Hi, we have our next product: a folding, battery-powered quadcopter that sprays crops. The regional plant-protection service is putting out a tender for drones it can lend to village cooperatives, for plots too small or steep for a tractor. We'd build about 1,000 a year. It has to carry 10.5 litres (10.5 kg) of spray and stay up about 9.5 minutes with a full tank. Their depots stock 110-01 flat-fan tips with quarter-turn caps, 0.39 L/min each at 3 bar, and it must use those and put out at least 1.4 L/min in all. It should follow a planned track, hold its height over an uneven crop and notice obstacles ahead.

It travels in a small van between sacks and canisters, so folded it must fit a space 750 mm square and 600 mm high. Two people lift it out, so keep it under 19 kg with the battery in and the tank empty. Borrowers get half a day of training. Folding, unfolding and changing the battery must therefore be done by hand, without tools. Depots will repair crash damage themselves, and they want to change a broken arm with ordinary hand tools. Expect air up to 40 °C, chemical mist all day and a hose-down every evening.

We're a moulding and metalworking shop. We can pay for tooling at this volume, but we do no composite lay-up ourselves, and assembly is by hand at benches with simple jigs.

---

## What the tank and the van ask for

I set the design mass at 17.8 kg with the battery. With 10.5 kg of liquid that is 28.3 kg, or 278 N, so each rotor carries 69 N in hover. For climbing and steering I want nearly twice that: 117 N at full throttle, 4 × 117 / 278 = 1.7. The structure is sized for 120 N at each hub.

Four tips pass 4 × 0.39 = 1.56 L/min at 3 bar. Three would give 1.17, which is too little. One nozzle under each rotor empties the tank in 6.7 minutes and leaves about 3 for the trip.

The rotors are 748 mm across and their axes stand 747.5 mm from the centre. Neighbouring discs are 309 mm apart, and every disc stays outside the antenna posts on the hinges.

## Getting 1.5 metres of rotors into 750 mm

| Choice | Option | Result at the limits |
|---|---|---|
| Arms | Fixed | Motors alone span 1,152 mm: out |
| | Fold up | 428 + 396 + 48 = 872 mm high: out |
| | Fold down | Reaches 444 mm below arm axes that stand 428 mm up; longer legs would cure it, but leave motors and nozzles at mud height |
| | **Fold sideways round the body** | 655 mm square, 527 mm high |
| Propellers | Rigid | Even at its best angle, 33.5°, a tip stands 168 + 374 × cos 33.5° = 480 mm from the centre line, and 375 is allowed |
| | **Two hinged blades** | Lie along the folded arm |
| Fold lock | Side latch | 0.1 mm of play, 45 mm from the pin, becomes 0.9 mm at the motor |
| | **Screwed sleeve with a cone** | Takes up the play |
| Tank | Hung from the body | Loads a 2.5 mm moulded floor that is cut open for the electronics |
| | **Hung between the legs** | Weight goes to the arm tubes |

Each arm turns 138° about a vertical pin. The outermost point when folded is a blade's edge: 274 mm to the motor axis, 28 to the pivot and 26 of chord make 328 mm from the centre line.

## Arms that carry 120 N and still open by hand

Thrust is parallel to the fold pin, so it doesn't try to fold the arm. It bends the hinge with 120 N × 0.3965 m = 48 N m. The outer tube seats in a half-round trough, and a sleeve screws over both for about five turns. A shoe on the other side of the tube fills the sleeve's bore, so that the sleeve can't tip off its half thread.

At the root clamps, where the tank's weight comes in, the moment is 120 × (0.7475 − 0.168) = 70 N m. The 35 × 32 mm tube has a section modulus of 1,268 mm³, so its plain wall sees 55 MPa. The dowel holes in its top see more; they and the locked hinge must still be worked out, and a whole arm load-tested, before release. Carbon tubes weigh 0.68 kg for all four arms; aluminium of the same section would weigh 1.17 kg. We buy them cut and drilled. Glass plies keep the carbon off the aluminium fittings, and dowels set each arm's length and stand its motor upright.

Inside the body two identical castings clamp all four tubes. The plastic body only houses the electronics.

## Rotors, motors and heat

The motors drive directly. At 100 rpm/V they give 0.095 N m per ampere.

| Per rotor | Needed | Available |
|---|---|---|
| Hover | 2.3 N m, 3,110 rpm, 24 A | 2.5 N m rated |
| Full throttle | 3.9 N m, 4,020 rpm, 41 A | 4.5 N m peak, 80 A drive |

A stator 20 mm long is rated for only 2.2 N m, so ours is 23 mm long: 2.2 × 23 / 20 = 2.5 N m.

Each motor is closed against spray. Its losses, about 110 W, leave through the base and housing (1.1 K/W) and the bell (1.6 K/W). In parallel that is 0.65 K/W, a rise of 72 K.

Each blade pulls an estimated 1.65 kN at full throttle. It turns on a 10 mm steel sleeve in an 8 mm long bush: 1,650 / 80 = 21 MPa. The sleeve is sunk 1.5 mm into the bell below and the hub plate above, so the pull doesn't bend a screw: 825 / 12 = 69 MPa on each seat, as a 0.3 mm chamfer leaves 1.2 mm of contact. An O-ring gives the blade enough friction to stay where it is put.

## Power for 9.5 minutes

Hover takes 4 × (2.3 × 326 + 110) = 3.4 kW, and 3.6 kW with the drives and electronics. Twelve cells of 16 Ah hold 44.4 × 16 = 710 Wh. Using 82 % of that, 583 Wh, gives 0.16 h, or 9.7 min. Cells of 14 Ah would save half a kilo, but last only 8.7 min. Six cells in series would double the current from about 80 to 160 A, with heavier leads and plugs.

The pack slides out forward, 230 mm along a tray on the tank. A sprung tongue holds it, and its plug mates as it goes home.

## Keeping liquid and electronics apart

Hoses run outside, tied to the legs and arms, with a slack loop at each hinge. None enters the body. Power and signal leads run inside the tubes and loop round the hinge pin in a braided sleeve. The cover and nose sit on 3 mm foam squeezed to 2 mm. The undercarriage's leads come in through sealed connectors at the tail.

## Pieces and how they are made

At 1,000 craft a year the arm pieces run to 4,000, which pays for moulds and dies.

| Pieces | Material | Process | What it asks of the shape |
|---|---|---|---|
| Body, tees, sleeves, tray, blades | PA6-GF30 | Injection moulding | Draft; rounded inside corners |
| Cover, nose, grille | ASA | Injection moulding | Even walls |
| Battery case, floor, front | PC-ABS V0 | Injection moulding | Floor welded on |
| Arm frame, hinges, root clamps, drive housings, motor shells, tail box | A380 | Die casting | Draft; the motors' bearing seats and the fixed hinges' tube seats cut afterwards |
| Motor clamps, nozzle saddles, tank brackets, belly plate | 6063-T6 | Extrusion, sawn | One constant section |
| Legs, rails, skids | 6061-T6 tube | Bent or sawn | One diameter, 17 mm |
| Hub plates, braces | 6061-T6 | Laser cutting | Flat; the hub plates' sleeve seats are milled afterwards |
| Radar and pump brackets | 5052-H32 | Laser and bend | 2 mm sheet |
| Shafts, pivot sleeves | Stainless 303 | Turning | Round |
| Tank | HDPE | Blow moulding | Closed pockets for inserts, wide holes in what is screwed on |
| Feet, bar seals | EPDM | Moulded; die-cut | – |

The main bought parts are the carbon tubes, motor windings and magnets, drives, cells, pumps, nozzles, three radars, flowmeter, RTK receiver, flight controller, radio and connectors.

## Bench order and depot repair

The body gets its power board, tail box, arm frame and inner tubes first. The tank is built up with pumps, radars, tray and side frames, and its rails are clamped to the tubes. Then come the hinges and the finished outer arms, the flight controller, receiver and radio, the cover, the blades and the pack.

To change an outer arm, the depot lifts the cover, unplugs the arm's leads, frees the hose and takes out one hinge screw. Hex keys, a spanner and side cutters for the cable ties do it.

## Check against the brief

| Target | Verdict |
|---|---|
| 10.5 L, 10.5 kg | Volume met: 11.3 L to the brim. Lift to be tested: hover takes 2.3 of the motors' rated 2.5 N m |
| About 9.5 min, full tank | To be tested: 583 Wh / 3.6 kW = 9.7 min at the design mass, and about 9.4 min in air at 40 °C |
| 1.4 L/min, stocked tips | To be tested: 1.56 L/min if the pumps hold 3 bar |
| 750 mm square, 600 mm high | Met: 655 and 527 mm |
| Under 19 kg | Met as drawn: 17.8 kg by design, about 17.7 kg by an estimate piece by piece. To be weighed |
| Fold and change battery without tools | Met: neither needs a tool; the hand forces on sleeves, latch and plug are to be tested |
| Arm changed with hand tools | Met for an outer arm; to be tested for an inner tube, which is held by pressed-in dowels |
| 40 °C | To be tested: about 112 °C in the motors, which magnets, windings and glue must bear. The heat of the cells, and of the drives in the motors' housings, is still to be worked out |
| Mist and hose-down | To be tested: the seals under a jet; plastics, paint and rubber in the depots' chemicals |
| Track, height, obstacles | To be tested with the bought sensors |

Weak spots, and what must change:
- The flight has only 0.2 min in hand, and 0.4 kg more would use it up. A flight with a full tank must confirm the 9.7 min. Air at 40 °C is 8 % thinner than at 15 °C, so the rotors take about 4 % more power and the flight drops to about 9.4 min. If the test bears that out, the cells must be enlarged to about 17 Ah.
- The wall round a blade's bore carries a high local stress. It must be worked out for pull and press fit together and widened to suit, at some cost in weight, and the first mouldings must pass a spin and fatigue test behind a screen before any rotor turns in the open.
- There is no stop button on the outside. The radio's stop command does that job; the key on the pack can't, as it lies behind the 309 mm gap between the front rotors. On the ground, the flight controller also stops the drives by itself once the radio's signal has been lost for a second.
- Nothing shows a borrower with half a day's training whether a sleeve is fully home. The hinge needs a mark that only a locked sleeve covers.

The model that follows doesn't have the wider blade roots or the sleeve marks yet, and they hold up its release.

design.py (build123d, millimetres) builds the pieces and their assembly, and ends with product, the parts list, where each made piece names the folder of its shop programs. Its other words: bodies: what moves as one, the first standing still; joins: how the copies of a body hold; joints: a tree, each at 0 in the pose drawn; after: joints that move first; holds_by: the pair that keeps a setting, or hand, or load; stops: copies that meet at the end of a range; cables: drawn only; order: each copy with the way it comes from, and how far; show: about six seconds of the product at work; comes_out: pulls right out; bends: pressed aside as the other moves; limbs: a latch, tab or flap that bends as part of its piece; carries: the load of its use; yearly: how many are made in a year; spec: the ratings, loads, sizes and flows of such a product; drives: what moves each axis; tools: tool points with their payload; balances: it walks, flies, swims or balances. Part 1 of 4:

FILE: design.py
"""Folding crop-spraying quadcopter, 10.5 litre size. The nose points to -y; arms and blades are folded."""
import functools
import math

from build123d import *


DRAFT = 1
SHUT_OFF = 3  # draft where a mould's halves shut on each other
CORNER_R, RIB_R = 1.25, 0.6  # inside corners of mouldings: between walls, and at ribs, bosses and seats
PITCH = {2.5: 0.45, 3: 0.5, 4: 0.7, 5: 0.8, 6: 1, 10: 1}

# Arms: x out along the arm, y toward the hinge pin, z up from the tube's axis.
# They lie on the true diagonals
ARM_Z = 428
MOTOR_R = 747.5
PIN_X, PIN_Y = 351, 27
MOTOR_X = MOTOR_R - PIN_X
FOLD = 138
TUBE_D, TUBE_BORE = 35, 32
INNER_START = 80
ROOT_X, ROOT_LENGTH, ROOT_D = 168, 37, 39.5
CLAMP_GAP = 0.3
BOLT_SEAT = 6.5  # from a clamp's parting to the floor of its pockets, which take a bolt's head in the upper half and its nut in the lower
# A dowel in each of an arm's three round joints sets its length and stands the motor upright
DOWEL_D, DOWEL_LONG, FRAME_DOWEL_X, SOCKET_DOWEL_X, PLUG_DOWEL_X, PLUG_DOWEL_TOP = 4, 6, 114, -34, 28, 19

# Arm frame: two like halves inside the body clamp the four inner tubes. Their decks carry the arms' bending, 70 N m each at full thrust,
# with 35 MPa. A full yaw command, 52 N more on one diagonal's rotors and less on the other's, twists them to 95 MPa, against a yield of 160
FRAME_HALF, FRAME_CORNER, FRAME_WALL, FRAME_HIGH, FRAME_WIDE, FRAME_WINDOW = 77.5, 86.5, 4, 20.5, 60, (40, 15)
FRAME_DECK, FRAME_OPENING, FRAME_OPENING_R, FRAME_FLARE = 3.5, 54, 33, 0.7
FRAME_RUN_OUT = (INNER_START - 6, INNER_START - 2)  # a tube's seat runs out here, short of the deck's inner edge
FRAME_SADDLE, FRAME_SADDLE_D, FRAME_FLANGE, FRAME_SPIGOT = (84, 124), 40, 4, (105, 24.5)
FRAME_BOLTS = [(x, y) for x in (92, 118) for y in (-24, 24)]
FRAME_SCREWS = [(x, y) for x in (-84, 84) for y in (-12, 12)]  # in lugs outside the decks

# Hinge: measured from the point of the arm's axis that is level with the pin.
SOCKET_D, SOCKET_START, SOCKET_FLOOR, SOCKET_FACE = 40, -48, -16, -5
CHAMBER_D, WIRE_WAY_D, MOUTH_BUSH = 31, 24, 3.5
TROUGH_D, TROUGH_BORE, TROUGH_TIP = 39, 35.1, 56
THREAD_D, THREAD_PITCH, THREAD_START, THREAD_RIDGES = 41.8, 5, 17, 5
FORK_HALF, FORK_STEP, LUG_TOP, LUG_END = 15.5, 19.5, 21.5, 11
PINCH_SCREWS, PINCH_Z, PINCH_HALF = (-40, -28), -23.5, 6.5
ANTENNA_AT = (-10.5, 7)
PIN_D, BUSH_D, BUSH_FLANGE = 6, 8, 0.7
PIN_SHOULDER, PIN_END_PLAY = 45, 0.2  # washer and nut tighten on the pin's shoulder, and leave the fork unsqueezed
PIN_END = LUG_TOP - PIN_SHOULDER
BARREL_D, BARREL_HALF = 16, 14.5
PLUG_FACE, PLUG_SHOULDER, PLUG_END = -4, 7, 36
REST_THICK, REST_SEAT, REST_END, BUMPER_SUNK = 5, 3.5, -62, 1
SLEEVE_D, SLEEVE_LENGTH, SLEEVE_FLUTES = 48, 55, 18
SLEEVE_PARKED, SLEEVE_LOCKED = 60, 15
SLEEVE_CONE = ((19.6, 39.5), (17.6, 43))  # radius and depth at both ends of the locking cone
GROOVE_D, GROOVE_TIP = 42.2, 1.2  # the sleeve's thread
RELIEF, SEAL_GROOVE, SEAL_GROOVE_D = (27, 31), (45, 47), 37.5
SLEEVE_MOUTH = (20, 0.6)  # radius and depth at which the sleeve's tapered bore begins
SHOE_X, SHOE_EDGE, SHOE_PLAY = (16, 44), 10, 0.15

# Motor pod: measured from where the rotor's axis crosses the tube's.
TUBE_END, CLAMP_START, CLAMP_D = 41.5, -47.5, 39
CLAMP_MOUTH, CLAMP_FLANGE = 10, (17, 20.7)
# The tube lies in two cradles of the housing: a long, cored one inboard, and a short one at its end, where a liner backs its wall
CRADLE_LONG, CRADLE_SHORT, CRADLE_HALF, CRADLE_FOOT, CRADLE_WALL = 14, 5.6, 9, 15, 2.8
LINER_D, LINER_BORE, LINER_LONG = TUBE_BORE - 0.2, 28, 14
POD_HALF, POD_SCREW_Y, POD_SCREW_XS = 27.5, 24, (-33, 0, 33)
HOUSING_X, HOUSING_Z, HOUSING_CEILING = (-68.5, 52.5), (21, 37), 33.5
LEAD_HOLE_X, LEAD_HOLE, PHASE_HOLE_X, PHASE_HOLE_D = 16, (10, 7), -25.5, 10.5
LID_THICK, LID_GAP = 0.5, 0.2
POD_KEY = 4  # a tooth of the housing in a notch of the tube's end keys the motor to its tube
DRIVE_X, DRIVE_THICK, DRIVE_SCREWS, DRIVE_SEAT = (-12, 36), 12, [(4, 0), (31, 0)], 7
PHASE_YS, PHASE_Z = (-5.5, 5.5, 0), 25  # the drive's three bullet sockets
SADDLE_WIDE, SADDLE_D, SADDLE_BASE, SADDLE_EAR = 28, 42.4, -21.5, 2
DROP_SCREWS = [(x, y) for x in (-8.5, 8.5) for y in (-12.5, 12.5)]
DROP_D, DROP_HALF, DROP_FLANGE, DROP_SOCKET = 16, 12, 3.5, 41
DROP_END, FEED_Z, FEED_SLANT = -171, -88, 42
NOZZLE_Z, NOZZLE_CAP_Z, NOZZLE_EAR, HOSE_END = -176, -206, (-12.5, 10), -7
HOSE_D, INNER_TIE_X, OUTER_TIE_XS, LEG_TIES_DOWN = 6, 255, (150, 285), (80, 130)

# Motor: z up from the top of the drive housing. Its inside is that of an 81 x 23 outrunner
# It is closed against spray. Its 110 W of heat leave through post, base and housing (1.1 K/W) and by stirred air through the bell (1.6 K/W): a rise of 72 K in hover.
MOTOR_D, MOTOR_HIGH, BASE_THICK, BELL_RIM, BELL_ROOF = 95, 39, 3, 3.5, 36.5
MOTOR_SCREWS = [(22 * math.cos(a), 22 * math.sin(a)) for a in map(math.radians, (45, 135, 225, 315))]
STATOR_D, STATOR_Z, STATOR_SLOTS, MAGNETS, YOKE_D = 81, (7, 30), 36, 42, 91
POST_D, POST_SHOULDER, POST_BORE = 34, 9, 21
SHAFT_D, BEARING_D, BEARING_WIDE, BEARING_ZS = 12, 24, 6, (5, 24)
SEAT_D, SHAFT_GRIP, SHAFT_HEAD, SHAFT_TAP, SHAFT_FOOT = BEARING_D - 0.01, 0.04, (15, 2), (5, 11), BEARING_ZS[0] + 0.5
SPACER_BORE, SPACER_D, SPACER_LONG = 12.1, 15, BEARING_ZS[1] - BEARING_ZS[0] - BEARING_WIDE
BELL_RIBS, BELL_RIB_HIGH = 12, 2.5

# Propeller: 69 N at 3110 rpm and 2.3 N m in loaded hover; 117 N at 4020 rpm and 3.9 N m at full throttle on 44.4 V, 1.7 times the take-off weight.
BLADE_PIVOT, BLADE_STOWED, BLADE_SWINGS = 28, 3, (193, 227)
PAD_TOP, PAD_D, BLADE_WASHER, BLADE_FLOAT, BLADE_ROOT_D, BLADE_ROOT = 43.5, 19, 0.5, 0.2, 28, 8.3
HUB_THICK, HUB_WIDE = 5, 24
# Each blade pulls 1.65 kN at full throttle on a steel sleeve, which is sunk in pad and hub plate and clamped between them with 4 kN
PIVOT_D, PIVOT_PLAY, PIVOT_BORE, PIVOT_SUNK, BLADE_BUSH_D, BLADE_BUSH_LONG = 10, 0.04, 5.3, 1.5, 12, 8
FRICTION_RING, FRICTION_GROOVE = 15, (7.55, 9.5, 1)  # an O-ring in the blade's root, squeezed by 20 %, gives it its friction
BLADE_Z = PAD_TOP + BLADE_WASHER + BLADE_FLOAT + BLADE_ROOT / 2
HUB_Z = BLADE_Z + BLADE_ROOT / 2 + BLADE_WASHER
PIVOT_LONG = HUB_Z - PAD_TOP + 2 * PIVOT_SUNK
BLADE_LAND, SHANK_THICK, SHANK_EDGE, SHANK_STRAIGHT = 1, 6.3, 1.5, 14
EYE_DS, EYE_SLOPE, EYE_BLEND = (20, 16), 35, 3  # the seats of the lower and upper washer stand proud of the shank and are blended into it
# Distance from the pivot, leading and trailing edge, angle, thickness, height of the chord's middle.
SHANK_ROWS = [*[(x, BLADE_ROOT_D / 2, -BLADE_ROOT_D / 2, 0, SHANK_THICK, 0) for x in (0, SHANK_STRAIGHT, SHANK_STRAIGHT + 1)], (26, 15.5, -15.5, 4, SHANK_THICK, -0.5)]
SHANK_RUN_OUT = (62, 25, -24.9, 20, 5, -0.5)  # from here the shank has the foil's section
BLADE_ROWS = [(64, 25, -25, 20, 5, -0.5), (100, 25, -26, 18.5, 4.4, -0.7),
              (150, 23, -24, 16, 4, -1.1), (210, 19, -21, 13.5, 3.4, -1.5), (270, 16, -17, 12, 2.7, -2), (316, 13, -14, 10.5, 2.1, -2.5), (346, 11, -12, 9.5, 1.6, -3)]

# Centre body: z up from the arms' axes.
BODY_FRONT, BODY_SIDE, BODY_CORNER, BODY_WALL = 136, 114, 133, 2.5
BELLY, WALL_FOOT, RIM_HIGH, RIM_LOW, RIM_KNEE = -43, -27, 21, 11, 100
WALL_LEAN = (RIM_HIGH - WALL_FOOT) * math.tan(math.radians(DRAFT))
# Height, inset of the front and the sides, inset of the tail.
BODY_ROWS = [(BELLY, 32, 10), (-40, 22, 7), (WALL_FOOT, WALL_LEAN, WALL_LEAN), (RIM_HIGH, 0, 0)]
ROOM_ROWS = [(BELLY + BODY_WALL, 32.4, 11.5), (-37.7, 23, 8.3), (WALL_FOOT + 1, WALL_LEAN + BODY_WALL, WALL_LEAN + BODY_WALL), (RIM_HIGH + 1, BODY_WALL, BODY_WALL)]
SCOOP_X, SCOOP_HALF, SCOOP_TOP = 64, 50, -23
SCOOP_PAD_X, SCOOP_PAD_Y, SCOOP_PAD_HIGH = (73, 109), 38, 3
ARM_HOLE_D, COVER_WALL, COVER_TOP = 37.5, 2, 33
GASKET, GASKET_FREE, REBATE, REBATE_WIDE, BELLY_GASKET = 2, 3, 1.4, 3.7, 2  # the foam gaskets are squeezed by 33 and 30 %
COVER_SCREWS = [(x, y) for x in (-44, 44) for y in (-124, 124)] + [(-104, 0), (104, 0)]
COVER_SEAT, COVER_LIP = 8, (26, 2)  # the lip is so wide, and stands so far over the tail
SINK_Y, SINK_WIDE, SINK_LONG, SINK_BASE, FIN_HIGH, FIN_PITCH = -46, 106, 114, 3, 3, 9
SINK_SCREWS = [(-36, -52), (36, -52), (-45, 52), (45, 52)]
BOARD_WIDE, BOARD_LONG, BOARD_THICK, BOARD_LIFT = 76, 88, 2, 5
ARM_PLUG_XS, ARM_PLUG_Y, PLUG_TALL, SUPPLY_PAD_X, SUPPLY_PAD_Y = (-30, 30, 17, -17), 21, 22, 7, 36
PUMP_PLUG_Y, SIGNAL_PLUG_Y, LAMP_PLUG_X, PLUG_POLE, SUPPLY_HOLE, TERMINAL_TALL = 8, -38, 14, 3.6, 5, 13
BOARD_SCREWS = [(x, y) for x in (-27, 27) for y in (-39, 39)]
TAIL_Y, TAIL_WIDE, TAIL_LONG, TAIL_DEEP = 74, 120, 102, 12
TAIL_SCREWS = [(-49.5, -46.5), (49.5, -46.5), (-40.5, 42), (40.5, 42)]
SERVICE_Y, SERVICE_NOTCH = 24, (6.5, 9)
CONTROLLER_Y, CONTROLLER_SIZE, CONTROLLER_SCREWS = 31, (56, 44, 22), [(x, y) for x in (-32, 32) for y in (-13, 13)]
MODULE_X, MODULE_SCREWS = 83, [(0, -32), (0, 32)]  # receiver and radio
POST_HIGH, COVER_BOSS_D, COVER_TIE, RIB_DRAFT = 7, 7.6, (14, 1.8), 0.55
TAIL_HOLES, TAIL_HOLE_Z, TAIL_HOLE_D, FLOOR_HOLE_Y = (-25, 0, 25), -8, 20, 96
CONNECTOR_INSIDE, CONNECTOR_ELBOW, CONNECTOR_TAIL = 14, 14, 20  # from the tail wall to a connector's inner end and to its plug's elbow, and from there to the plug's end
NOSE_HALF, NOSE_DEEP, NOSE_WALL, LAMP_X, LAMP_Z, LAMP, CAMERA_Z, NOSE_SCREW_X = 49, 21, 2, 32, 0.5, 10, -3, 20
NOSE_LIP, NOSE_GASKET_WIDE, NOSE_RAMP = 0.8, 3.5, (0.6, 4)  # a foam frame in a rebate behind the rim's lip is squeezed by 33 %
GRILLE_SCREWS, GRILLE_THICK, GRILLE_PITCH = [(-38.5, -23), (38.5, -23)], 3, 11
PLENUM, VENT_X, VENT_Z = 1, 24.5, -16  # the room behind the grille, and the middle of each pair of breather holes
VENTS = [(side * VENT_X + x, VENT_Z) for side in (-1, 1) for x in (-5, 5)]
# The front wall, seen from ahead: x to the right, y up, z toward the viewer.
FRONT = Pos(0, -BODY_FRONT + RIM_HIGH * math.tan(math.radians(DRAFT)), 0) * Rot(90 + DRAFT, 0, 0)

# Landing gear
LEG_D, LEG_WALL, LEG_Y, LEG_BEND_R = 17, 1.5, 53, 40
RAIL_X, RAIL_HALF = 139, 103
SKID_X, SKID_HALF = 250, 222
FOOT_D, FOOT_LONG, FOOT_END = 27.5, 112, 5
SKID_Z = FOOT_D / 2
LEG_LEAN, KNEE_Z = 6, 150
KNEE_X = RAIL_X + (ARM_Z - KNEE_Z) * math.tan(math.radians(LEG_LEAN))
LEG_SPLAY = math.degrees(math.atan2(SKID_X - KNEE_X, KNEE_Z - SKID_Z))
LEG_SHORT, LEG_PIN = 9, 20  # from a tee's crossing to the end of the leg in it, and to the pin through both
TEE_D, TEE_RUN, TEE_SOCKET, TEE_SLIT, TEE_EAR, TEE_EAR_HALF = 21.5, 22, 35, 1.2, (31, 12), 7
BRACKET_DOWN, BRACKET_HIGH, BRACKET_HALF, BRACKET_REACH, BRACKET_SLIT = 241, 20, 11, 24, 1.5
BRACKET_PAD = 9  # half the width of the arm on which the tank lies
BRACE_SCREW_Y, BRACE_SCREW_ZS, BRACE_THICK, BRACE_HALF = 13.5, (-4.5, 4.5), 2, 62
# The right front leg's top: z up along the leg, x outward.
LEG_TOP = Pos(RAIL_X, 0, ARM_Z) * Rot(0, -LEG_LEAN, 0)
LEDGE = LEG_TOP * Pos(0, 0, -BRACKET_DOWN)

# Tank: 11.3 litres to the brim, for a fill of 10.5. The centres of the radii at its corners, right half
TANK_R, TANK_RIM, TANK_WALL = 7, 3.5, 2.2
TANK_CORNERS = [(77, -164, 250), (77, -164, 215), (114, -151, 176), (74, -134, 125), (108, -113, 267), (104, -122, 267), (146, -114, 194), (142, -126, 186), (146, -108, 170), (50, -70, 110),
                (50, 25, 110), (108, 162, 267), (146, 100, 194), (146, 92, 170), (70, 205, 250), (70, 205, 190), (36, 205, 146), (90, 112, 135)]
TANK_REAR, TANK_SUMP, SADDLE_Z, SADDLE_HALF = 212, 103, 256, 99
NOTCH_HALF, NOTCH_Z = 30, 245
RECESS_HALF, RECESS_Y, RECESS_TOP = 53, -131, 215
POCKET_X, POCKET_Z, WAIST_X = 119, 203, 125
PUMP_Y, PUMP_FOOT_Z, PUMP_FOOT_X, PUMP_NUT_X, PUMP_NUT_YS = -2, 128, 116, 103, (-16, 16)
FILLER_AT, FILLER_D, BLOW_NECK_Z, BLOW_NECK_D, BLOW_NECK = (45, 174), 46, 204, 22, 8  # the filler stands to the right, the battery's socket to the left
OUTLET_Y, LEVEL_Y, PORT_D = 10, -50, 12
TANK_INSERT = {3: (7.5, 6.5), 4: (9, 8)}  # by thread: diameter and length of a blind insert, and the depth of its thread

# Battery: z up from the tray, on which it slides along y.
BATTERY_Z = SADDLE_Z + 3
PACK_HALF, PACK_HIGH, PACK_WALL, PACK_JOINT, PACK_REAR, PACK_FRONT, PACK_BROW = 87, 95, 2.5, -60, 118, -106, -125.5
PACK_SCREWS, PACK_BOSS = [(side * x, z) for side in (-1, 1) for x, z in ((40, 11), (60, 47))], 8  # behind the handle
CELLS, CELL, CELL_PITCH, CELL_Y, CASE_DRAFT = 12, (12, 160, 84), 13, 29, 0.6
PACK_PAD, PACK_PAD_Z = (140, 40, 7), 41  # 9 mm foam between cells and case, drawn as squeezed
# The main conductors are copper bars 2 x 12 on edge, 3 x 13 over their insulation: one from each end cell, and one outside it to the plug
BAR, BAR_Z, CELL_BAR_X, RIBBON_X, PLUG_BAR_X = (3, 13), 11, (CELLS - 1) * CELL_PITCH / 2, 76.3, 81
BAR_NOTCH, BAR_NOTCH_HIGH, BAR_TERMINAL_X = (67.5, 84), 17, 58
SLOT_X, SLOT_ZS, SLOT_LAND_X, SLOT_LAND_Z = (72.5, 82), ((6, 22), (26, 40)), (68, 77), (4, 51)
HANDLE_AXIS, HANDLE_HALF, HANDLE_GAP, HANDLE_SWING = (-131, 62), 75, 58.5, 99.5
PANEL_Y, LIGHT_Z, BUTTON_X, LIGHT_XS = -130, 34, -25, (-6, 3, 12, 21)
PLUG_X, PLUG_WIDE, PLUG_HIGH, PLUG_PINS = -45, 44, 16, [(7, -12), (7, 12), (3, -2), (3, 4)]  # plus, minus, and the CAN pair, which is off centre and keys it
TRAY_THICK, TRAY_HALF, TRAY_REAR, HOOK_YS, LATCH_ROOT, LATCH_HALF, LATCH_END = 3, 94, PACK_REAR + 24, (-45, 25, 95), -55, 12, -150
LATCH_BARB, LATCH_DIP, BATTERY_STROKE = 3, 4, 230
TRAY_SCREWS = [(x, y) for x in (-68, 68) for y in (-85, 85)]
# The blown tank's inserts stray by 1.6 across the tray's diagonal: wafer heads lie sunk over wide holes, under the sliding pack
TRAY_HOLE_D, TRAY_WELL, WAFER_HEAD, TRAY_SCREW_LONG = 6, (12.5, 1.3), (10, 1), 8
FLOOR_CHAMFER = 0.8  # clears the roots of the tray's rails and stops
SOCKET_SCREWS, SOCKET_POST, SOCKET_REAR, SPLASH_WALL = [(x, PACK_REAR + 13) for x in (-31, 31)], 7, PACK_REAR + 20, 32
FLARE, FLANGE_LEAD, HOOK_RAMP = (2.3, 25), (3, 14), (1.9, 8)  # lead-ins, across and along: the rails' mouths, the pack's flanges and the hooks

# Radars and pumps
SHEET, SHEET_R, CLINCH_D = 2, 2, 4.2
RADAR_HOLE_D, PUMP_SLOT = 3.8, (6, 4.8)  # the blown tank's inserts stray by 0.7 across a radar bracket and by 1.5 across the pump bracket
RADAR_TILT, RADAR_KNEE, RADAR_TOP, RADAR_SKIRT, RADAR_LEAD_Z = 39, 107, 178, 60, 115.5
RADAR_Z, RADAR_EARS = 141.5, [(x, z) for z in (30.5, -30.5) for x in (-29, 29)]
RADAR_FIXINGS, SPARE_INSERTS = [(-20, 153), (20, 153)], [(-33, 204), (33, 204)]
TILTED_MID, TILTED_LUGS = 29, [(x, y) for x in (-51, 51) for y in (-20, 20)]
PUMP_X, PUMP_Z, PUMP_PLATE_Z, PUMP_PLATE_HALF, PUMP_PLATE_WIDE, PUMP_RETURN = 112, 77, 98, 118, 60, 22
FLOW_OUTLETS = (6.5, 19)
PUMP_SCREWS = [(x, y) for x in (30, 52) for y in (-24, 24)]


def at_x(x):
    """The plane across X, drawn in y and z."""
    return Plane.YZ.offset(x)


def at_y(y):
    """The plane across Y, drawn in x and z; it faces -y."""
    return Plane.XZ.offset(-y)


def at_z(z):
    return Plane.XY.offset(z)


def outline(plane, points, radius=0):
    """A polygon with rounded corners; a point's third figure is its own radius."""
    with BuildSketch(plane) as sketch:
        with BuildLine():
            Polyline(*[p[:2] for p in points], close=True)
        make_face()
        for p in points:
            if r := p[2] if len(p) > 2 else radius:
                fillet(sketch.vertices().sort_by_distance(p[:2])[0], r)
    face = sketch.sketch.face()
    return face if face.normal_at().dot(plane.z_dir) > 0 else -face


def pad(plane, x0, x1, y0, y1, radius=0):
    return outline(plane, [(x0, y0), (x1, y0), (x1, y1), (x0, y1)], radius)


def mirrored(half):
    """A right half's points, and those of the left half in reverse."""
    return [*half, *[(-p[0], *p[1:]) for p in half[::-1] if p[0]]]


def drafted(face, length, draft):
    """A face extruded along its normal, its sides drawn in by the draft."""
    way = face.normal_at() * math.copysign(1, length)
    straight = Solid.extrude(face, way * abs(length))
    sides = [side for side in straight.faces() if abs(side.normal_at().dot(way)) < 0.5]
    return straight.draft(sides, Plane(face.center(), z_dir=way), draft)


def domed(solid, way, radius):
    """A solid with the edges of its furthest face along a way rounded; a radius of 0 leaves them."""
    return solid.fillet(radius, solid.faces().sort_by(Axis((0, 0, 0), way))[-1].edges()) if radius else solid


def footed(solid):
    """A rib or boss that stands on its lowest face, with a cove round its root."""
    (x0, y0, z), (x1, y1, _) = solid.bounding_box().min, solid.bounding_box().max
    ground = Solid.extrude(pad(at_z(round(z, 3)), x0 - 2, x1 + 2, y0 - 2, y1 + 2), (0, 0, -1))
    both = solid + ground
    return both.fillet(RIB_R, both.faces().filter_by(Axis.Z).sort_by(Axis.Z)[1].inner_wires()[0].edges()) - ground


def cone(d, at, way, length, draft=0):
    """A round boss from a point along a way; with draft it narrows as it goes."""
    plane, end = Plane(at, z_dir=way), d / 2 - length * math.tan(math.radians(draft))
    return Solid.make_cone(d / 2, end, length, plane) if draft else Solid.make_cylinder(d / 2, length, plane)


def block(x0, x1, y0, y1, z0, z1, mode=Mode.ADD):
    add(Solid.make_box(x1 - x0, y1 - y0, z1 - z0, Plane((x0, y0, z0))), mode=mode)


def peg(d, at, way, length, draft=0, mode=Mode.ADD):
    add(cone(d, at, way, length, draft), mode=mode)


def hole(d, at, way, length, draft=0):
    peg(d, at, way, length, draft, Mode.SUBTRACT)


def tapped(d, at, way, depth):
    """A blind tapped hole; the tap drill goes two pitches further."""
    hole(d, at, way, depth)
    hole(round(d - PITCH[d], 2), at, way, depth + 2 * PITCH[d])


def spun(points, mode=Mode.ADD):
    """Revolves (radius, z) points about Z."""
    revolve(outline(Plane.XZ, points), Axis.Z, mode=mode)


def spun_x(points, mode=Mode.ADD):
    """Revolves (x, radius) points about X."""
    revolve(outline(Plane.XY, points), Axis.X, mode=mode)


def helix_turn(section, turns):
    """A (radius, z) section swept along a right-hand helix about Z."""
    path = Edge.make_helix(THREAD_PITCH, THREAD_PITCH * turns, section[0][0], center=(0, 0, section[0][1]))
    return Solid.sweep(outline(Plane.XZ, section), Wire([path]), is_frenet=True)


UP, DOWN, PLUS_X, MINUS_X, PLUS_Y, MINUS_Y = (0, 0, 1), (0, 0, -1), (1, 0, 0), (-1, 0, 0), (0, 1, 0), (0, -1, 0)
ALONG_ARM = Plane((0, 0, 0), x_dir=UP, z_dir=PLUS_X).location  # lays a piece's z along the arm
SWING = Pos(0, PIN_Y, 0) * Rot(0, 0, FOLD) * Pos(0, -PIN_Y, 0)
# The pod of the neighbouring arm, which lies folded against this hinge.
PARKED_POD = Pos(-PIN_X, 0, 0) * Rot(0, 0, -90) * Pos(PIN_X, 0, 0) * SWING * Pos(MOTOR_X, 0, 0)
BUMPER_AT = PARKED_POD * Pos(34.5, -9.5, -LUG_TOP)
# The end of the side rail in a root clamp: x along the rail.
RAIL_SEAT = Pos((RAIL_X + RAIL_HALF) / math.sqrt(2) - ROOT_X, (RAIL_HALF - RAIL_X) / math.sqrt(2), 0) * Rot(0, 0, 225)
ROOT_SCREWS = [(-12, 22.5), (12, 22.5), *[tuple((RAIL_SEAT * Pos(10, y, 0)).position)[:2] for y in (-13, 13)]]
# The tilted part of a radar bracket, in the bracket's coordinates: z out of its face, y up the slope.
TILTED = Pos(0, SHEET_R, RADAR_KNEE) * Rot(90 + RADAR_TILT, 0, 0) * Pos(0, -TILTED_MID, SHEET + SHEET_R)
# The back wall of the tank's recess and the tank's rear face, each seen as a front
RADAR_FACES = [Pos(0, RECESS_Y, 0), Pos(0, TANK_REAR, 0) * Rot(0, 0, 180)]


# ---------------------------------------------------------------- arms

def bolt_pockets(bolts):
    with BuildSketch(at_z(BOLT_SEAT)) as sketch:
        with Locations(*bolts):
            RegularPolygon(3.6, 6, major_radius=False)
    return sketch.sketch


def make_root_clamp_a():
    """Half of the clamp that ties a side rail to an inner arm tube. Its sides have draft"""
    half = ROOT_LENGTH / 2
    with BuildPart() as part:
        with Locations(RAIL_SEAT):
            peg(LEG_D + 5, (-2, 0, 0), PLUS_X, 22)
        extrude(pad(Plane.XY, -11, 11, 10, 22, 1), BOLT_SEAT + 2, taper=2)
        extrude(pad(Plane.XY, -half + 0.4, half - 0.4, 10, 28.6, 6), 3, taper=2)
        extrude(RAIL_SEAT * pad(Plane.XY, -3, 21, -13, 13, 2), 3, taper=2)
        # The ends of the rail's seat lean with the draft.
        for x0, x1 in ((-8, -2), (20, 26)):
            extrude(RAIL_SEAT * pad(at_z(3), x0, x1, -7 if x0 < 0 else -14, 14), 9, taper=-2, mode=Mode.SUBTRACT)
        spun_x([(-half, 0), (-half + 0.8, ROOT_D / 2), (half - 0.8, ROOT_D / 2), (half, 0)])
        for x, y in ROOT_SCREWS:
            peg(11.6, (x, y, 0), UP, BOLT_SEAT + 3, 2)
        split(bisect_by=at_z(CLAMP_GAP))
        hole(TUBE_D, (-30, 0, 0), PLUS_X, 60)
        with Locations(RAIL_SEAT):
            add(rail_room(), mode=Mode.SUBTRACT)
        extrude(bolt_pockets(ROOT_SCREWS), 10, taper=-2, mode=Mode.SUBTRACT)
        for x, y in ROOT_SCREWS:
            hole(4.8, (x, y, 0), UP, BOLT_SEAT, 1.5)
    return part.part


def rail_room():
    with BuildPart() as part:
        spun_x([(-1, 0), (-0.2, LEG_D / 2), (30, LEG_D / 2), (30, 0)])
    return part.part


def make_root_clamp_b():
    with BuildPart() as part:
        add(make_root_clamp_a().mirror(Plane.XY))
    return part.part


def frame_plan(inset):
    side = FRAME_HALF - inset
    end = (FRAME_CORNER - inset) * math.sqrt(2) - side
    return outline(Plane.XY, mirrored([(end, -side), (side, -end), (side, end), (end, side)]), 6 - inset)


def frame_room():
    """The hollow under the deck, and the opening in it."""
    under = FRAME_HIGH - FRAME_DECK
    opening = pad(at_z(under), -FRAME_OPENING, FRAME_OPENING, -FRAME_OPENING, FRAME_OPENING, FRAME_OPENING_R)
    return [drafted(frame_plan(FRAME_WALL), under, 2), drafted(opening, FRAME_DECK, 2)]


def frame_ring():
    """The eight-sided wall that ties the four saddles together, with its deck."""
    return drafted(frame_plan(-FRAME_FLARE), FRAME_HIGH, SHUT_OFF) - frame_room()


def frame_windows():
    """The arches under the deck, through which the leads pass."""
    half, high = FRAME_WINDOW
    arch = outline(at_x(FRAME_HALF - 2 * FRAME_WALL), mirrored([(half + 0.6, -1), (half, high, 5)]))
    return [Rot(0, 0, 90 * k) * Solid.extrude(arch, (3 * FRAME_WALL, 0, 0)) for k in range(4)]


def saddle_bore():
    """The tube's seat, with a run-out at its inner end and a lead-in at its outer end."""
    r, (toe, start), end = TUBE_D / 2, FRAME_RUN_OUT, FRAME_SADDLE[1]
    with BuildPart() as part:
        spun_x([(toe, 0), (toe, r - 1), (start, r), (end - 2.5, r), (end + 0.5, r + 0.8), (end + 40, r + 0.8), (end + 40, 0)])
    return part.part


def frame_saddle():
    """A half shell for a tube along x, with bosses for four bolts, a socket and the tube's dowel."""
    (start, end), r = FRAME_SADDLE, FRAME_SADDLE_D / 2
    with BuildPart() as part:
        extrude(pad(Plane.XY, start, end + 0.2, -FRAME_WIDE / 2, FRAME_WIDE / 2, 2.5), FRAME_FLANGE, taper=DRAFT)
        spun_x([(start, 0), (start, r), (end - 0.8, r), (end, 0)])
        for x, y in FRAME_BOLTS:
            peg(11.6, (x, y, 0), UP, BOLT_SEAT + 3, 2)
        inner_x, bolt_y = FRAME_BOLTS[1]
        extrude(pad(Plane.XY, start, inner_x, -bolt_y, bolt_y), BOLT_SEAT + 3, taper=2)  # ties the inner bosses to the wall
        peg(9.4, (FRAME_SPIGOT[0], -FRAME_SPIGOT[1], 0), UP, 5.5, 2)
        peg(9, (FRAME_DOWEL_X, 0, r - 2), UP, FRAME_HIGH - r + 2, 2)
        extrude(bolt_pockets(FRAME_BOLTS), 6, taper=-2, mode=Mode.SUBTRACT)
    return part.part


def make_arm_frame(cast=False):
    """Either half."""
    (x, y), under = FRAME_SPIGOT, FRAME_WINDOW[1]
    with BuildPart() as part:
        add(frame_ring())
        add(frame_windows(), mode=Mode.SUBTRACT)
        for lug_x, lug_y in FRAME_SCREWS:
            root, tip = math.copysign(FRAME_HALF - 2, lug_x), lug_x + math.copysign(5, lug_x)
            add(drafted(outline(at_z(under), [(root, lug_y - 5), (tip, lug_y - 5, 4.5), (tip, lug_y + 5, 4.5), (root, lug_y + 5)]), FRAME_HIGH - under, 2))
        with PolarLocations(0, 4, 45):
            add(frame_saddle())
        split(bisect_by=at_z(CLAMP_GAP))
        with PolarLocations(0, 4, 45):
            add(saddle_bore(), mode=Mode.SUBTRACT)
            peg(6, (x, y, CLAMP_GAP), DOWN, 3.3, 2)
            hole(6.2, (x, -y, CLAMP_GAP), UP, 3.2, 2)
            for bolt in FRAME_BOLTS:
                hole(4.8, (*bolt, 0), UP, BOLT_SEAT, 1.5)
            if not cast:
                hole(DOWEL_D, (FRAME_DOWEL_X, 0, 0), UP, FRAME_HIGH)
        if not cast:
            with Locations(*FRAME_SCREWS):
                hole(3, (0, 0, 0), UP, FRAME_HIGH)
    return part.part


def fork_gap():
    """The room between the hinge's lugs: narrow for the barrel, and wide where the tube swings through. It opens toward +x for the die's slide."""
    def between(half, plan):
        wedge = outline(at_y(0), [(x, side * (half + x * math.tan(math.radians(DRAFT)))) for x, side in ((-21, -1), (90, -1), (90, 1), (-21, 1))])
        return Solid.extrude(wedge, (0, 60, 0)) & Solid.extrude(outline(at_z(-30), plan), (0, 0, 60))

    with BuildPart() as part:
        add(between(FORK_HALF, [(-21, 17.7), (SOCKET_FACE - 0.4, 17.3), (SOCKET_FACE - 0.4, 0), (90, 0), (90, 60), (-21, 60)]))
        add(between(TROUGH_BORE / 2 + 0.25, [(SOCKET_FACE + 0.2, FORK_STEP), (SOCKET_FACE + 0.2, 0), (90, 0), (90, FORK_STEP + 1.6)]))
    return part.part


def trough_room(cast):
    """As cast it has draft, and stock for the cutter."""
    r, stock = TROUGH_BORE / 2, (1.1, 0.25) if cast else (0, 0)
    with BuildPart() as part:
        spun_x([(SOCKET_FACE, 0), (SOCKET_FACE, r - stock[0]), (TROUGH_TIP + 10, r - stock[1]), (TROUGH_TIP + 30, r - stock[1]), (TROUGH_TIP + 30, 0)])
    return part.part


def socket_room():
    """The cored socket, the chamber for the antenna leads behind it, and the way for the wires."""
    chamber, wires = CHAMBER_D / 2, WIRE_WAY_D / 2
    with BuildPart() as part:
        spun_x([(SOCKET_START - 1, 0), (SOCKET_START - 1, 17.25), (SOCKET_FLOOR - 0.3, 16.75), (SOCKET_FLOOR - 0.3, chamber), (-7, chamber - 0.3), (-7, wires + 0.1), (SOCKET_FACE, wires), (SOCKET_FACE, 0)])
    return part.part


def make_fixed_hinge(cast=False):
    """A pinched socket on the inner tube, the fork for the pin, and the threaded trough into which the outer tube swings."""
    lug = [(-18, -5, 3), (LUG_END, -5, 5), (LUG_END, 8, 10), (7.5, 34.5, 7), (-7.5, 34.5, 7), (-18, 15, 6)]
    (r0, z0), (r1, z1) = SLEEVE_CONE
    cone_start = SLEEVE_LOCKED + z0 + (r0 - TROUGH_D / 2) * (z1 - z0) / (r0 - r1)
    tip_r = r0 - (TROUGH_TIP - SLEEVE_LOCKED - z0) * (r0 - r1) / (z1 - z0)
    crest, outside, arc = THREAD_D / 2, SOCKET_D / 2, 180 - 2 * DRAFT
    with BuildPart() as part:
        # Two lugs for the pin, the upper and lower faces of which seat the antennas.
        extrude(outline(Plane.XY, lug), LUG_TOP, both=True, taper=DRAFT)
        add(fork_gap(), mode=Mode.SUBTRACT)
        # Socket and half-round trough; the trough's tip is the locking cone.
        spun_x([(SOCKET_START, 0), (SOCKET_START, outside - 0.5), (SOCKET_START + 0.5, outside), (-22, outside), (SOCKET_FACE - 0.1, outside - 0.2), (SOCKET_FACE, TROUGH_BORE / 2), (SOCKET_FACE, 0)])
        revolve(Rot(DRAFT, 0, 0) * outline(Plane.XZ, [(-8, 16), (-8, TROUGH_D / 2), (cone_start, TROUGH_D / 2), (TROUGH_TIP, tip_r), (TROUGH_TIP + 0.1, 16)]), Axis.X, arc)
        add(trough_room(cast), mode=Mode.SUBTRACT)
        ridge = helix_turn([(crest - 1.6, -1.35), (crest, -0.43), (crest, 0.43), (crest - 1.6, 1.35)], (arc - 1) / 360)
        add([ALONG_ARM * Pos(0, 0, THREAD_START + (k + 1.5 / 360) * THREAD_PITCH) * Rot(0, 0, 1.5) * ridge for k in range(THREAD_RIDGES)])
        # A boss for the tube's dowel on top of the socket, and pinch ears under it.
        peg(9, (SOCKET_DOWEL_X, 0, outside - 2), UP, LUG_TOP - outside + 2, 2)
        extrude(pad(at_z(-15), SOCKET_START + 2, -22, -PINCH_HALF - 0.15, PINCH_HALF + 0.15, 2), -13, taper=DRAFT)
        add(socket_room(), mode=Mode.SUBTRACT)
        extrude(pad(at_z(-29), SOCKET_START - 2, -21, -1.2, 1.2), 14, taper=DRAFT, mode=Mode.SUBTRACT)
        if cast:
            for way in (UP, DOWN):
                hole(4.8, (*ANTENNA_AT, -way[2] * LUG_TOP), way, 6.5, 2)
        else:
            hole(TUBE_D, (SOCKET_START, 0, 0), PLUS_X, SOCKET_FLOOR - SOCKET_START)
            hole(DOWEL_D, (SOCKET_DOWEL_X, 0, 0), UP, LUG_TOP)
            hole(PIN_D, (0, PIN_Y, -30), UP, 60)
            hole(6, (*ANTENNA_AT, -30), UP, 60)
            for x in PINCH_SCREWS:
                hole(3.4, (x, 0, PINCH_Z), PLUS_Y, 10)
                hole(3, (x, 0, PINCH_Z), MINUS_Y, 10)
    return part.part


def plug_room():
    with BuildPart() as part:
        spun_x([(PLUG_FACE - 0.2, 0), (PLUG_FACE - 0.2, WIRE_WAY_D / 2), (PLUG_SHOULDER + 4, WIRE_WAY_D / 2 + 0.3), (PLUG_END, 13.7), (PLUG_END, 0)])
    return part.part


def make_moving_hinge(cast=False):
    """A plug that is bonded in the outer tube, with the barrel that turns on the pin."""
    with BuildPart() as part:
        spun_x([(PLUG_FACE - 0.2, 0), (PLUG_FACE - 0.2, WIRE_WAY_D / 2), (PLUG_FACE, 16.3), (PLUG_FACE + 1.2, TUBE_D / 2 - 0.15), (PLUG_SHOULDER, TUBE_D / 2 - 0.15), (PLUG_SHOULDER, TUBE_BORE / 2 - 0.1),
                (PLUG_END - 1, TUBE_BORE / 2 - 0.1), (PLUG_END, TUBE_BORE / 2 - 0.8), (PLUG_END, 0)])
        extrude(outline(Plane.XY, [(PLUG_FACE + 0.3, 6), (PLUG_SHOULDER - 0.3, 6), (PLUG_SHOULDER - 0.3, PIN_Y), (-6.5, PIN_Y), (PLUG_FACE + 0.3, 17)]), BARREL_HALF, both=True, taper=DRAFT)
        for way in (UP, DOWN):
            peg(BARREL_D + 0.4, (0, PIN_Y, 0), way, BARREL_HALF, DRAFT)
        add(plug_room(), mode=Mode.SUBTRACT)
        for way in (UP, DOWN):
            hole(3, (1.5, 18.3, 0), way, BARREL_HALF, -2)  # cores the web
            hole(6.8, (0, PIN_Y, 0), way, BARREL_HALF, -1.5) if cast else hole(BUSH_D, (0, PIN_Y, 0), way, BARREL_HALF)
        if not cast:
            hole(DOWEL_D, (PLUG_DOWEL_X, 0, 0), PLUS_Y, TUBE_D)
    return part.part


def make_sleeve_shoe():
    """Bonded on the outer tube, opposite the trough: the locked sleeve rides on it, and so cannot tip off its thread."""
    (start, end), (mouth_r, mouth_z), (cone_r, cone_z), inside = SHOE_X, SLEEVE_MOUTH, SLEEVE_CONE[0], TUBE_D / 2 + 0.02
    back = lambda x: mouth_r - (x - SLEEVE_LOCKED - mouth_z) * (mouth_r - cone_r) / (cone_z - mouth_z) - SHOE_PLAY
    with BuildPart() as part:
        spun_x([(start, inside), (start + 0.1, back(start)), (end - 3, back(end - 3)), (end - 0.1, inside + 1.1), (end, inside)])
        split(bisect_by=at_y(SHOE_EDGE), keep=Keep.BOTTOM)
        hole(DOWEL_D + 0.1, (PLUG_DOWEL_X, 0, 0), PLUS_Y, TUBE_D)
    return part.part


def make_lock_sleeve(moulded=False):
    """z runs from its mouth outward along the arm. Its bore slides on the tube, and its cone draws the trough's tip against it."""
    (r0, z0), (r1, z1) = SLEEVE_CONE
    root, flank = GROOVE_D / 2, 2 * math.tan(math.radians(30))
    guide = [(r1 - 0.35, SLEEVE_LENGTH), (r1 - 0.2, z1 + 0.2 * (z1 - z0) / (r0 - r1))] if moulded else [(r1, SLEEVE_LENGTH), (r1, z1)]
    with BuildPart() as part:
        spun([(20.4, 0), (SLEEVE_D / 2 - 0.6, 0), (SLEEVE_D / 2, 0.6), (SLEEVE_D / 2 - 0.5, 38, 12), (19.3, SLEEVE_LENGTH), *guide, (r0, z0), SLEEVE_MOUTH])
        flute = Solid.make_loft([pad(at_z(z), floor, 26, -half, half).outer_wire() for z, floor, half in ((3.5, 23.1, 1), (46, 22.4, 1.5))], ruled=True)
        with PolarLocations(0, SLEEVE_FLUTES):
            add(flute, mode=Mode.SUBTRACT)
        if not moulded:
            spun([(15, RELIEF[0]), (root + 0.1, RELIEF[0]), (root + 0.1, RELIEF[1]), (15, RELIEF[1])], Mode.SUBTRACT)
            spun([(15, SEAL_GROOVE[0]), (SEAL_GROOVE_D / 2, SEAL_GROOVE[0]), (SEAL_GROOVE_D / 2, SEAL_GROOVE[1]), (15, SEAL_GROOVE[1])], Mode.SUBTRACT)
            groove = helix_turn([(root - 2, -GROOVE_TIP / 2 - flank), (root, -GROOVE_TIP / 2), (root, GROOVE_TIP / 2), (root - 2, GROOVE_TIP / 2 + flank)], 0.5)
            for k in range(-2, 11):
                add(Pos(0, 0, THREAD_START - SLEEVE_LOCKED + k * THREAD_PITCH / 2) * Rot(0, 0, 180 * k) * groove, mode=Mode.SUBTRACT)
    return part.part

def make_arm_rest():
    """A bar under the hinge. The neighbouring arm folds over it, against its ribbed finger and behind its bumper."""
    under, face = -LUG_TOP - REST_THICK, CLAMP_D / 2 - 0.37
    plan = [(7.5, 34.5, 7), (-7.5, 34.5, 7), (-18, 13, 5), (-18, -12, 8), (-42, -22, 4), (-42, -36, 4), (-30, -44, 3), (-17, -40, 3), (-17, REST_END, 3), (-1.5, REST_END, 3), (-1.5, 8, 5), (7.5, 20, 5)]
    with BuildPart() as part:
        add(drafted(outline(at_z(under), plan), REST_THICK, DRAFT))
        add(PARKED_POD * drafted(pad(at_z(-LUG_TOP), 29, 39, face, face + 4, 0.8), LUG_TOP + 2, DRAFT))
        add(PARKED_POD * Solid.make_loft([pad(at_z(z), 34 - half, 34 + half, face + 2, face + deep).outer_wire() for z, half, deep in ((-LUG_TOP, 2, 10), (0, 1.6, 3.8))], ruled=True))
        for (x, y), seat in (((0, PIN_Y), PIN_END + PIN_END_PLAY), (ANTENNA_AT, -LUG_TOP - REST_SEAT)):
            hole(6.3, (x, y, under), UP, REST_THICK, DRAFT)
            hole(10.6, (x, y, under), UP, seat - under, DRAFT)
        hole(10.3, BUMPER_AT.position, DOWN, BUMPER_SUNK, 2)
    return part.part


def motor_clamp_section():
    low, high = CLAMP_FLANGE
    with BuildSketch() as sketch:
        Circle(CLAMP_D / 2)
        add(outline(Plane.XY, mirrored([(13, 10), (13, low, 1), (POD_HALF, low, 0.5), (POD_HALF, high, 0.5)])))
        Circle(TUBE_D / 2, mode=Mode.SUBTRACT)
        Rectangle(2 * CLAMP_MOUTH, 30, align=(Align.CENTER, Align.MIN), mode=Mode.SUBTRACT)
    return sketch.sketch.face()


def make_motor_clamp():
    """An extruded strap: its six screws draw the tube up against the drive housing's cradles."""
    with BuildPart() as part:
        extrude(at_x(CLAMP_START) * motor_clamp_section(), TUBE_END - CLAMP_START, dir=PLUS_X)
        with Locations(*[(x, y) for x in POD_SCREW_XS for y in (-POD_SCREW_Y, POD_SCREW_Y)]):
            hole(3.4, (0, 0, CLAMP_FLANGE[0]), UP, 5)
    return part.part


def nozzle_saddle_section():
    top = CLAMP_FLANGE[0]
    with BuildSketch() as sketch:
        Circle(SADDLE_D / 2)
        add(outline(Plane.XY, mirrored([(16, SADDLE_BASE, 1), (20.8, -3)])))
        add(outline(Plane.XY, mirrored([(17.5, 8), (17.5, top - SADDLE_EAR, 1), (POD_HALF, top - SADDLE_EAR, 0.5), (POD_HALF, top, 0.5)])))
        Circle(CLAMP_D / 2 + 0.1, mode=Mode.SUBTRACT)
        Rectangle(29, 30, align=(Align.CENTER, Align.MIN), mode=Mode.SUBTRACT)
    return sketch.sketch.face()


def make_nozzle_saddle():
    with BuildPart() as part:
        extrude(at_x(0) * nozzle_saddle_section(), SADDLE_WIDE / 2, both=True)
        for y in (-POD_SCREW_Y, POD_SCREW_Y):
            hole(3.4, (0, y, CLAMP_FLANGE[0]), DOWN, 3)
        for x, y in DROP_SCREWS:
            hole(2.5, (x, y, SADDLE_BASE), UP, 10)
    return part.part


def drive_room():
    with BuildPart() as part:
        extrude(pad(at_z(HOUSING_Z[0]), HOUSING_X[0] + 2, HOUSING_X[1] - 2, -POD_HALF + 2, POD_HALF - 2, 1.5), HOUSING_CEILING - HOUSING_Z[0], taper=2)
        fillet(part.edges().group_by(Axis.Z)[-1], 0.8)
    return part.part


def make_drive_housing(cast=False):
    """An upturned tray: the motor is screwed on top, and its potted drive beneath."""
    low, high = HOUSING_Z
    inboard, outboard = CLAMP_START + 1.2, TUBE_END + 0.5 - CRADLE_SHORT
    screws = [(x, y) for x in POD_SCREW_XS for y in (-POD_SCREW_Y, POD_SCREW_Y)]
    with BuildPart() as part:
        extrude(pad(at_z(low), *HOUSING_X, -POD_HALF, POD_HALF, 1.5), high - low, taper=DRAFT)
        add(drive_room(), mode=Mode.SUBTRACT)
        # Two cross ribs, each with a cradle for the tube
        for x in (CLAMP_START + 3, TUBE_END - 2):
            extrude(pad(at_z(HOUSING_CEILING), x - 1.8, x + 1.8, -POD_HALF + 1, POD_HALF - 1), low - HOUSING_CEILING, taper=2)
        for x, long in ((inboard, CRADLE_LONG), (outboard, CRADLE_SHORT)):
            extrude(pad(at_z(HOUSING_CEILING), x, x + long, -CRADLE_HALF, CRADLE_HALF), CRADLE_FOOT - HOUSING_CEILING, taper=2)
        core = pad(at_z(CRADLE_FOOT), inboard + CRADLE_WALL, inboard + CRADLE_LONG - CRADLE_WALL, CRADLE_WALL - CRADLE_HALF, CRADLE_HALF - CRADLE_WALL, 2)
        add(domed(drafted(core, HOUSING_CEILING - CRADLE_FOOT, 2.5), UP, 0.8), mode=Mode.SUBTRACT)
        hole(TUBE_D, (HOUSING_X[0], 0, 0), PLUS_X, 130)
        extrude(pad(at_z(18), TUBE_END - 3.1, TUBE_END - 0.9, -POD_KEY / 2, POD_KEY / 2), LINER_D / 2 + 0.2 - 18, taper=2)
        with Locations(*screws):
            peg(6, (0, 0, low), UP, HOUSING_CEILING - low, -DRAFT)
        hole(PHASE_HOLE_D + 0.3, (PHASE_HOLE_X, 0, HOUSING_CEILING), UP, 4, 2)
        with Locations(*MOTOR_SCREWS):
            hole(4.5, (0, 0, HOUSING_CEILING), UP, 4)
            peg(9, (0, 0, HOUSING_CEILING), UP, 2.3, 45, Mode.SUBTRACT)
        if not cast:
            for x, y in screws:
                tapped(3, (x, y, low), UP, 9)
            with Locations(*DRIVE_SCREWS):
                hole(3, (0, 0, HOUSING_CEILING), UP, 4)
    return part.part


def housing_lid(start, end):
    """Stuck under the housing's rim where it overhangs the motor clamp."""
    with BuildPart() as part:
        extrude(pad(Plane.XY, start + LID_GAP, end - LID_GAP, LID_GAP - POD_HALF, POD_HALF - LID_GAP, 1.5), LID_THICK)
    return part.part


def make_inner_lid():
    return housing_lid(HOUSING_X[0], CLAMP_START)


def make_outer_lid():
    return housing_lid(TUBE_END, HOUSING_X[1])


def make_drop_socket():
    """z = 0 is the face that lies on the nozzle saddle."""
    with BuildPart() as part:
        extrude(pad(Plane.XY, -DROP_HALF, DROP_HALF, -16, 16, 3), -DROP_FLANGE, taper=DRAFT)
        peg(20.8, (0, 0, -DROP_FLANGE), DOWN, DROP_SOCKET - DROP_FLANGE, 0.6)
        fillet(part.edges(Select.LAST).sort_by(Axis.Z)[-1], CORNER_R)
        hole(DROP_D + 0.8, (0, 0, -DROP_SOCKET), UP, DROP_SOCKET - DROP_FLANGE, 0.55)
        fillet(part.edges(Select.LAST).sort_by(Axis.Z)[-1], RIB_R)
        with Locations(*DROP_SCREWS):
            hole(2.9, (0, 0, 0), DOWN, DROP_FLANGE)
    return part.part


def make_nozzle_clamp(moulded=False):
    """A slit cup on the drop tube's end, tapped for the nozzle body; z = 0 is its underside."""
    floor, (ear_x, ear_z) = DROP_END - NOZZLE_Z, NOZZLE_EAR
    with BuildPart() as part:
        peg(19.8, (0, 0, 0), UP, 14, 0.6)
        extrude(pad(Plane.XY, -8.5, 12, -10.5, 10.5, 4), 2, taper=DRAFT)
        extrude(pad(Plane.XY, ear_x - 3.5, -7, -4.1, 4.1, 1), 14, taper=0.6)
        extrude(pad(at_z(floor), -20, -10.2, -6, 6), -floor, taper=-DRAFT, mode=Mode.SUBTRACT)
        hole(DROP_D, (0, 0, floor), UP, 10)
        extrude(pad(at_z(floor), -20, 0, -0.6, 0.6), 10, taper=-0.6, mode=Mode.SUBTRACT)
        hole(8.6 if moulded else 10, (0, 0, 0), UP, floor)
        if not moulded:
            hole(3.4, (ear_x, -6, ear_z), PLUS_Y, 12)
    return part.part


# ---------------------------------------------------------------- motors and propellers

def make_motor_base(cast=False):
    """A disc with the post that carries the stator outside and both bearings inside."""
    top, low_seat, high_seat = STATOR_Z[1], BEARING_ZS[0] + BEARING_WIDE, BEARING_ZS[1]
    seat, land, post = SEAT_D / 2, POST_BORE / 2, POST_D / 2
    if cast:
        core = [(post + 0.7, POST_SHOULDER + 0.3), (post + 0.3, top), (seat - 0.3, top), (seat - 0.6, high_seat + 0.3), (land - 0.3, high_seat + 0.3), (land - 0.7, low_seat - 0.3),
                (seat - 0.6, low_seat - 0.3), (seat - 0.3, 4.6)]
    else:
        core = [(post, POST_SHOULDER), (post, top - 0.5), (post - 0.5, top), (seat + 0.4, top), (seat, top - 0.4), (seat, high_seat), (land, high_seat), (land, low_seat), (seat, low_seat), (seat, 4.3)]
    with BuildPart() as part:
        spun([(MOTOR_D / 2, 0), (MOTOR_D / 2 - 0.1, BASE_THICK), (post + 1.6, BASE_THICK, 0.8), (post + 1.3, core[0][1]), *core, (seat + 0.3, 4), (seat + 0.5, 0)])
        with Locations(*MOTOR_SCREWS):
            peg(8.4, (0, 0, BASE_THICK), UP, 5, 2)
            hole(3.1, (0, 0, 0), UP, 8, 1.5) if cast else hole(4, (0, 0, 0), UP, 8)
        hole(PHASE_HOLE_D, (PHASE_HOLE_X, 0, 0), UP, BASE_THICK, 2)
    return part.part


def make_motor_bell(cast=False):
    """It runs 0.5 clear of the base, and has two pads for the blades. Ribs under its closed roof stiffen it and stir the air over the coils."""
    top, yoke, nose = STATOR_Z[1], YOKE_D / 2, 7.7
    if cast:
        seat, hub = [(yoke - 0.7, top - 0.3), (yoke - 0.25, BELL_RIM)], [(SHAFT_D / 2 - 0.3, MOTOR_HIGH), (SHAFT_D / 2 - 0.6, top - 0.3), (nose, top - 0.3), (nose, top)]
    else:
        seat, hub = [(yoke, top), (yoke, BELL_RIM + 0.5), (yoke + 0.4, BELL_RIM)], [(SHAFT_D / 2, MOTOR_HIGH), (SHAFT_D / 2, top), (nose, top)]
    with BuildPart() as part:
        spun([(MOTOR_D / 2, BELL_RIM), (MOTOR_D / 2 - 0.4, MOTOR_HIGH, 1.5), *hub, (nose + 0.1, top + 1), (10, top + 1.5), (10.3, BELL_ROOF, 1), (yoke - 1.5, BELL_ROOF, 1), (yoke - 1.2, seat[0][1]), *seat])
        with PolarLocations(0, BELL_RIBS):
            add(drafted(pad(at_z(BELL_ROOF + 0.5), 9.5, yoke - 0.8, -1.2, 1.2), -BELL_RIB_HIGH - 0.5, 5))
        for y in (-BLADE_PIVOT, BLADE_PIVOT):
            peg(PAD_D, (0, y, MOTOR_HIGH), UP, PAD_TOP - MOTOR_HIGH, 3)
            peg(10, (0, y, BELL_ROOF), DOWN, BELL_RIB_HIGH, 3)
            if cast:
                hole(PIVOT_D - 0.6, (0, y, PAD_TOP), DOWN, PIVOT_SUNK - 0.3, 3)
                hole(4, (0, y, PAD_TOP), DOWN, 10, 1.5)
            else:
                hole(PIVOT_D, (0, y, PAD_TOP), DOWN, PIVOT_SUNK)
                hole(5, (0, y, PAD_TOP), DOWN, 10)
    return part.part


def make_motor_shaft():
    """Its head takes the rotor's thrust. The screw in its foot clamps both inner rings, their spacer and the bell against the head, and carries no torque"""
    r, foot, top = SHAFT_D / 2, SHAFT_FOOT, STATOR_Z[1]
    seat, head, end = r + SHAFT_GRIP / 2, SHAFT_HEAD[0] / 2, MOTOR_HIGH + SHAFT_HEAD[1]
    with BuildPart() as part:
        spun([(0, foot), (r - 0.5, foot), (r, foot + 0.5), (r, top), (seat, top + 0.5), (seat, MOTOR_HIGH), (head, MOTOR_HIGH), (head, end), (0, end)])
        tapped(SHAFT_TAP[0], (0, 0, foot), UP, SHAFT_TAP[1])
    return part.part


def make_bearing_spacer():
    """As long as the land between the outer rings, so that the shaft's screw doesn't load the balls"""
    with BuildPart() as part:
        peg(SPACER_D, (0, 0, 0), UP, SPACER_LONG)
        hole(SPACER_BORE, (0, 0, 0), UP, SPACER_LONG)
    return part.part


def hub_plate_outline():
    with BuildSketch() as sketch:
        SlotCenterToCenter(2 * BLADE_PIVOT, HUB_WIDE, rotation=90)
    return sketch.sketch.face()


def make_hub_plate():
    with BuildPart() as part:
        extrude(hub_plate_outline(), HUB_THICK)
        for y in (-BLADE_PIVOT, BLADE_PIVOT):
            hole(5.5, (0, y, 0), UP, HUB_THICK)
            hole(PIVOT_D, (0, y, 0), UP, PIVOT_SUNK)
    return part.part


def make_pivot_sleeve():
    """A blade's journal, which also sets the hub plate's height"""
    r = (PIVOT_D - PIVOT_PLAY) / 2
    with BuildPart() as part:
        peg(2 * r, (0, 0, 0), UP, PIVOT_LONG)
        chamfer(part.edges().filter_by(GeomType.CIRCLE), 0.3)
        hole(PIVOT_BORE, (0, 0, 0), UP, PIVOT_LONG)
    return part.part


def blade_chord(row, u):
    """y and z of the point at u along a chord, from the leading edge (0) to the trailing edge (1)."""
    x, lead, trail, angle, thick, lift = row
    y = lead + (trail - lead) * u
    return y, lift + y * math.tan(math.radians(angle))


def blade_wire(upper, lower):
    """A section from its two skins, each of three edges that run from the leading to the trailing land."""
    return Wire([*upper, Edge.make_line(upper[-1] @ 1, lower[-1] @ 1), *lower[::-1], Edge.make_line(lower[0] @ 0, upper[0] @ 0)])


def blade_section(row):
    foil = [(0, 0), (0.04, 0.45), (0.14, 0.83), (0.3, 1), (0.5, 0.9), (0.75, 0.53), (1, 0)]
    belly = row[4] - BLADE_LAND
    skin = lambda share: [Vector(row[0], y, z + math.copysign(BLADE_LAND / 2, share) + share * belly * f) for u, f in foil for y, z in [blade_chord(row, u)]]
    curves = [Edge.make_spline(skin(share), parameters=[u for u, f in foil]) for share in (0.85, -0.15)]
    return blade_wire(*[[curve.trim(*span) for span in ((0, 0.15), (0.15, 0.85), (0.85, 1))] for curve in curves])


def shank_section(row):
    """Flat above and below, with rounded edges that leave the lands with draft."""
    x, lead, trail, angle, thick, lift = row
    lean = (thick - BLADE_LAND) / 2 * math.tan(math.radians(DRAFT))
    edge = [(0, BLADE_LAND / 2), (lean, thick / 2), (SHANK_EDGE, thick / 2)]
    spot = lambda y, z: Vector(x, y, lift + y * math.tan(math.radians(angle)) + z)

    def skin(side):
        front, back = [spot(lead - inset, side * z) for inset, z in edge], [spot(trail + inset, side * z) for inset, z in edge[::-1]]
        return [Edge.make_bezier(*front), Edge.make_line(front[-1], back[0]), Edge.make_bezier(*back)]

    return blade_wire(skin(1), skin(-1))


@functools.cache
def blade_foil():
    return Solid.make_loft([blade_section(row) for row in BLADE_ROWS])


def blade_shank():
    """It leaves the root with the root's full section, and twists and thins into the foil without a step."""
    return Solid.make_loft([*map(shank_section, SHANK_ROWS[1:]), blade_section(SHANK_RUN_OUT), blade_section(BLADE_ROWS[0])])
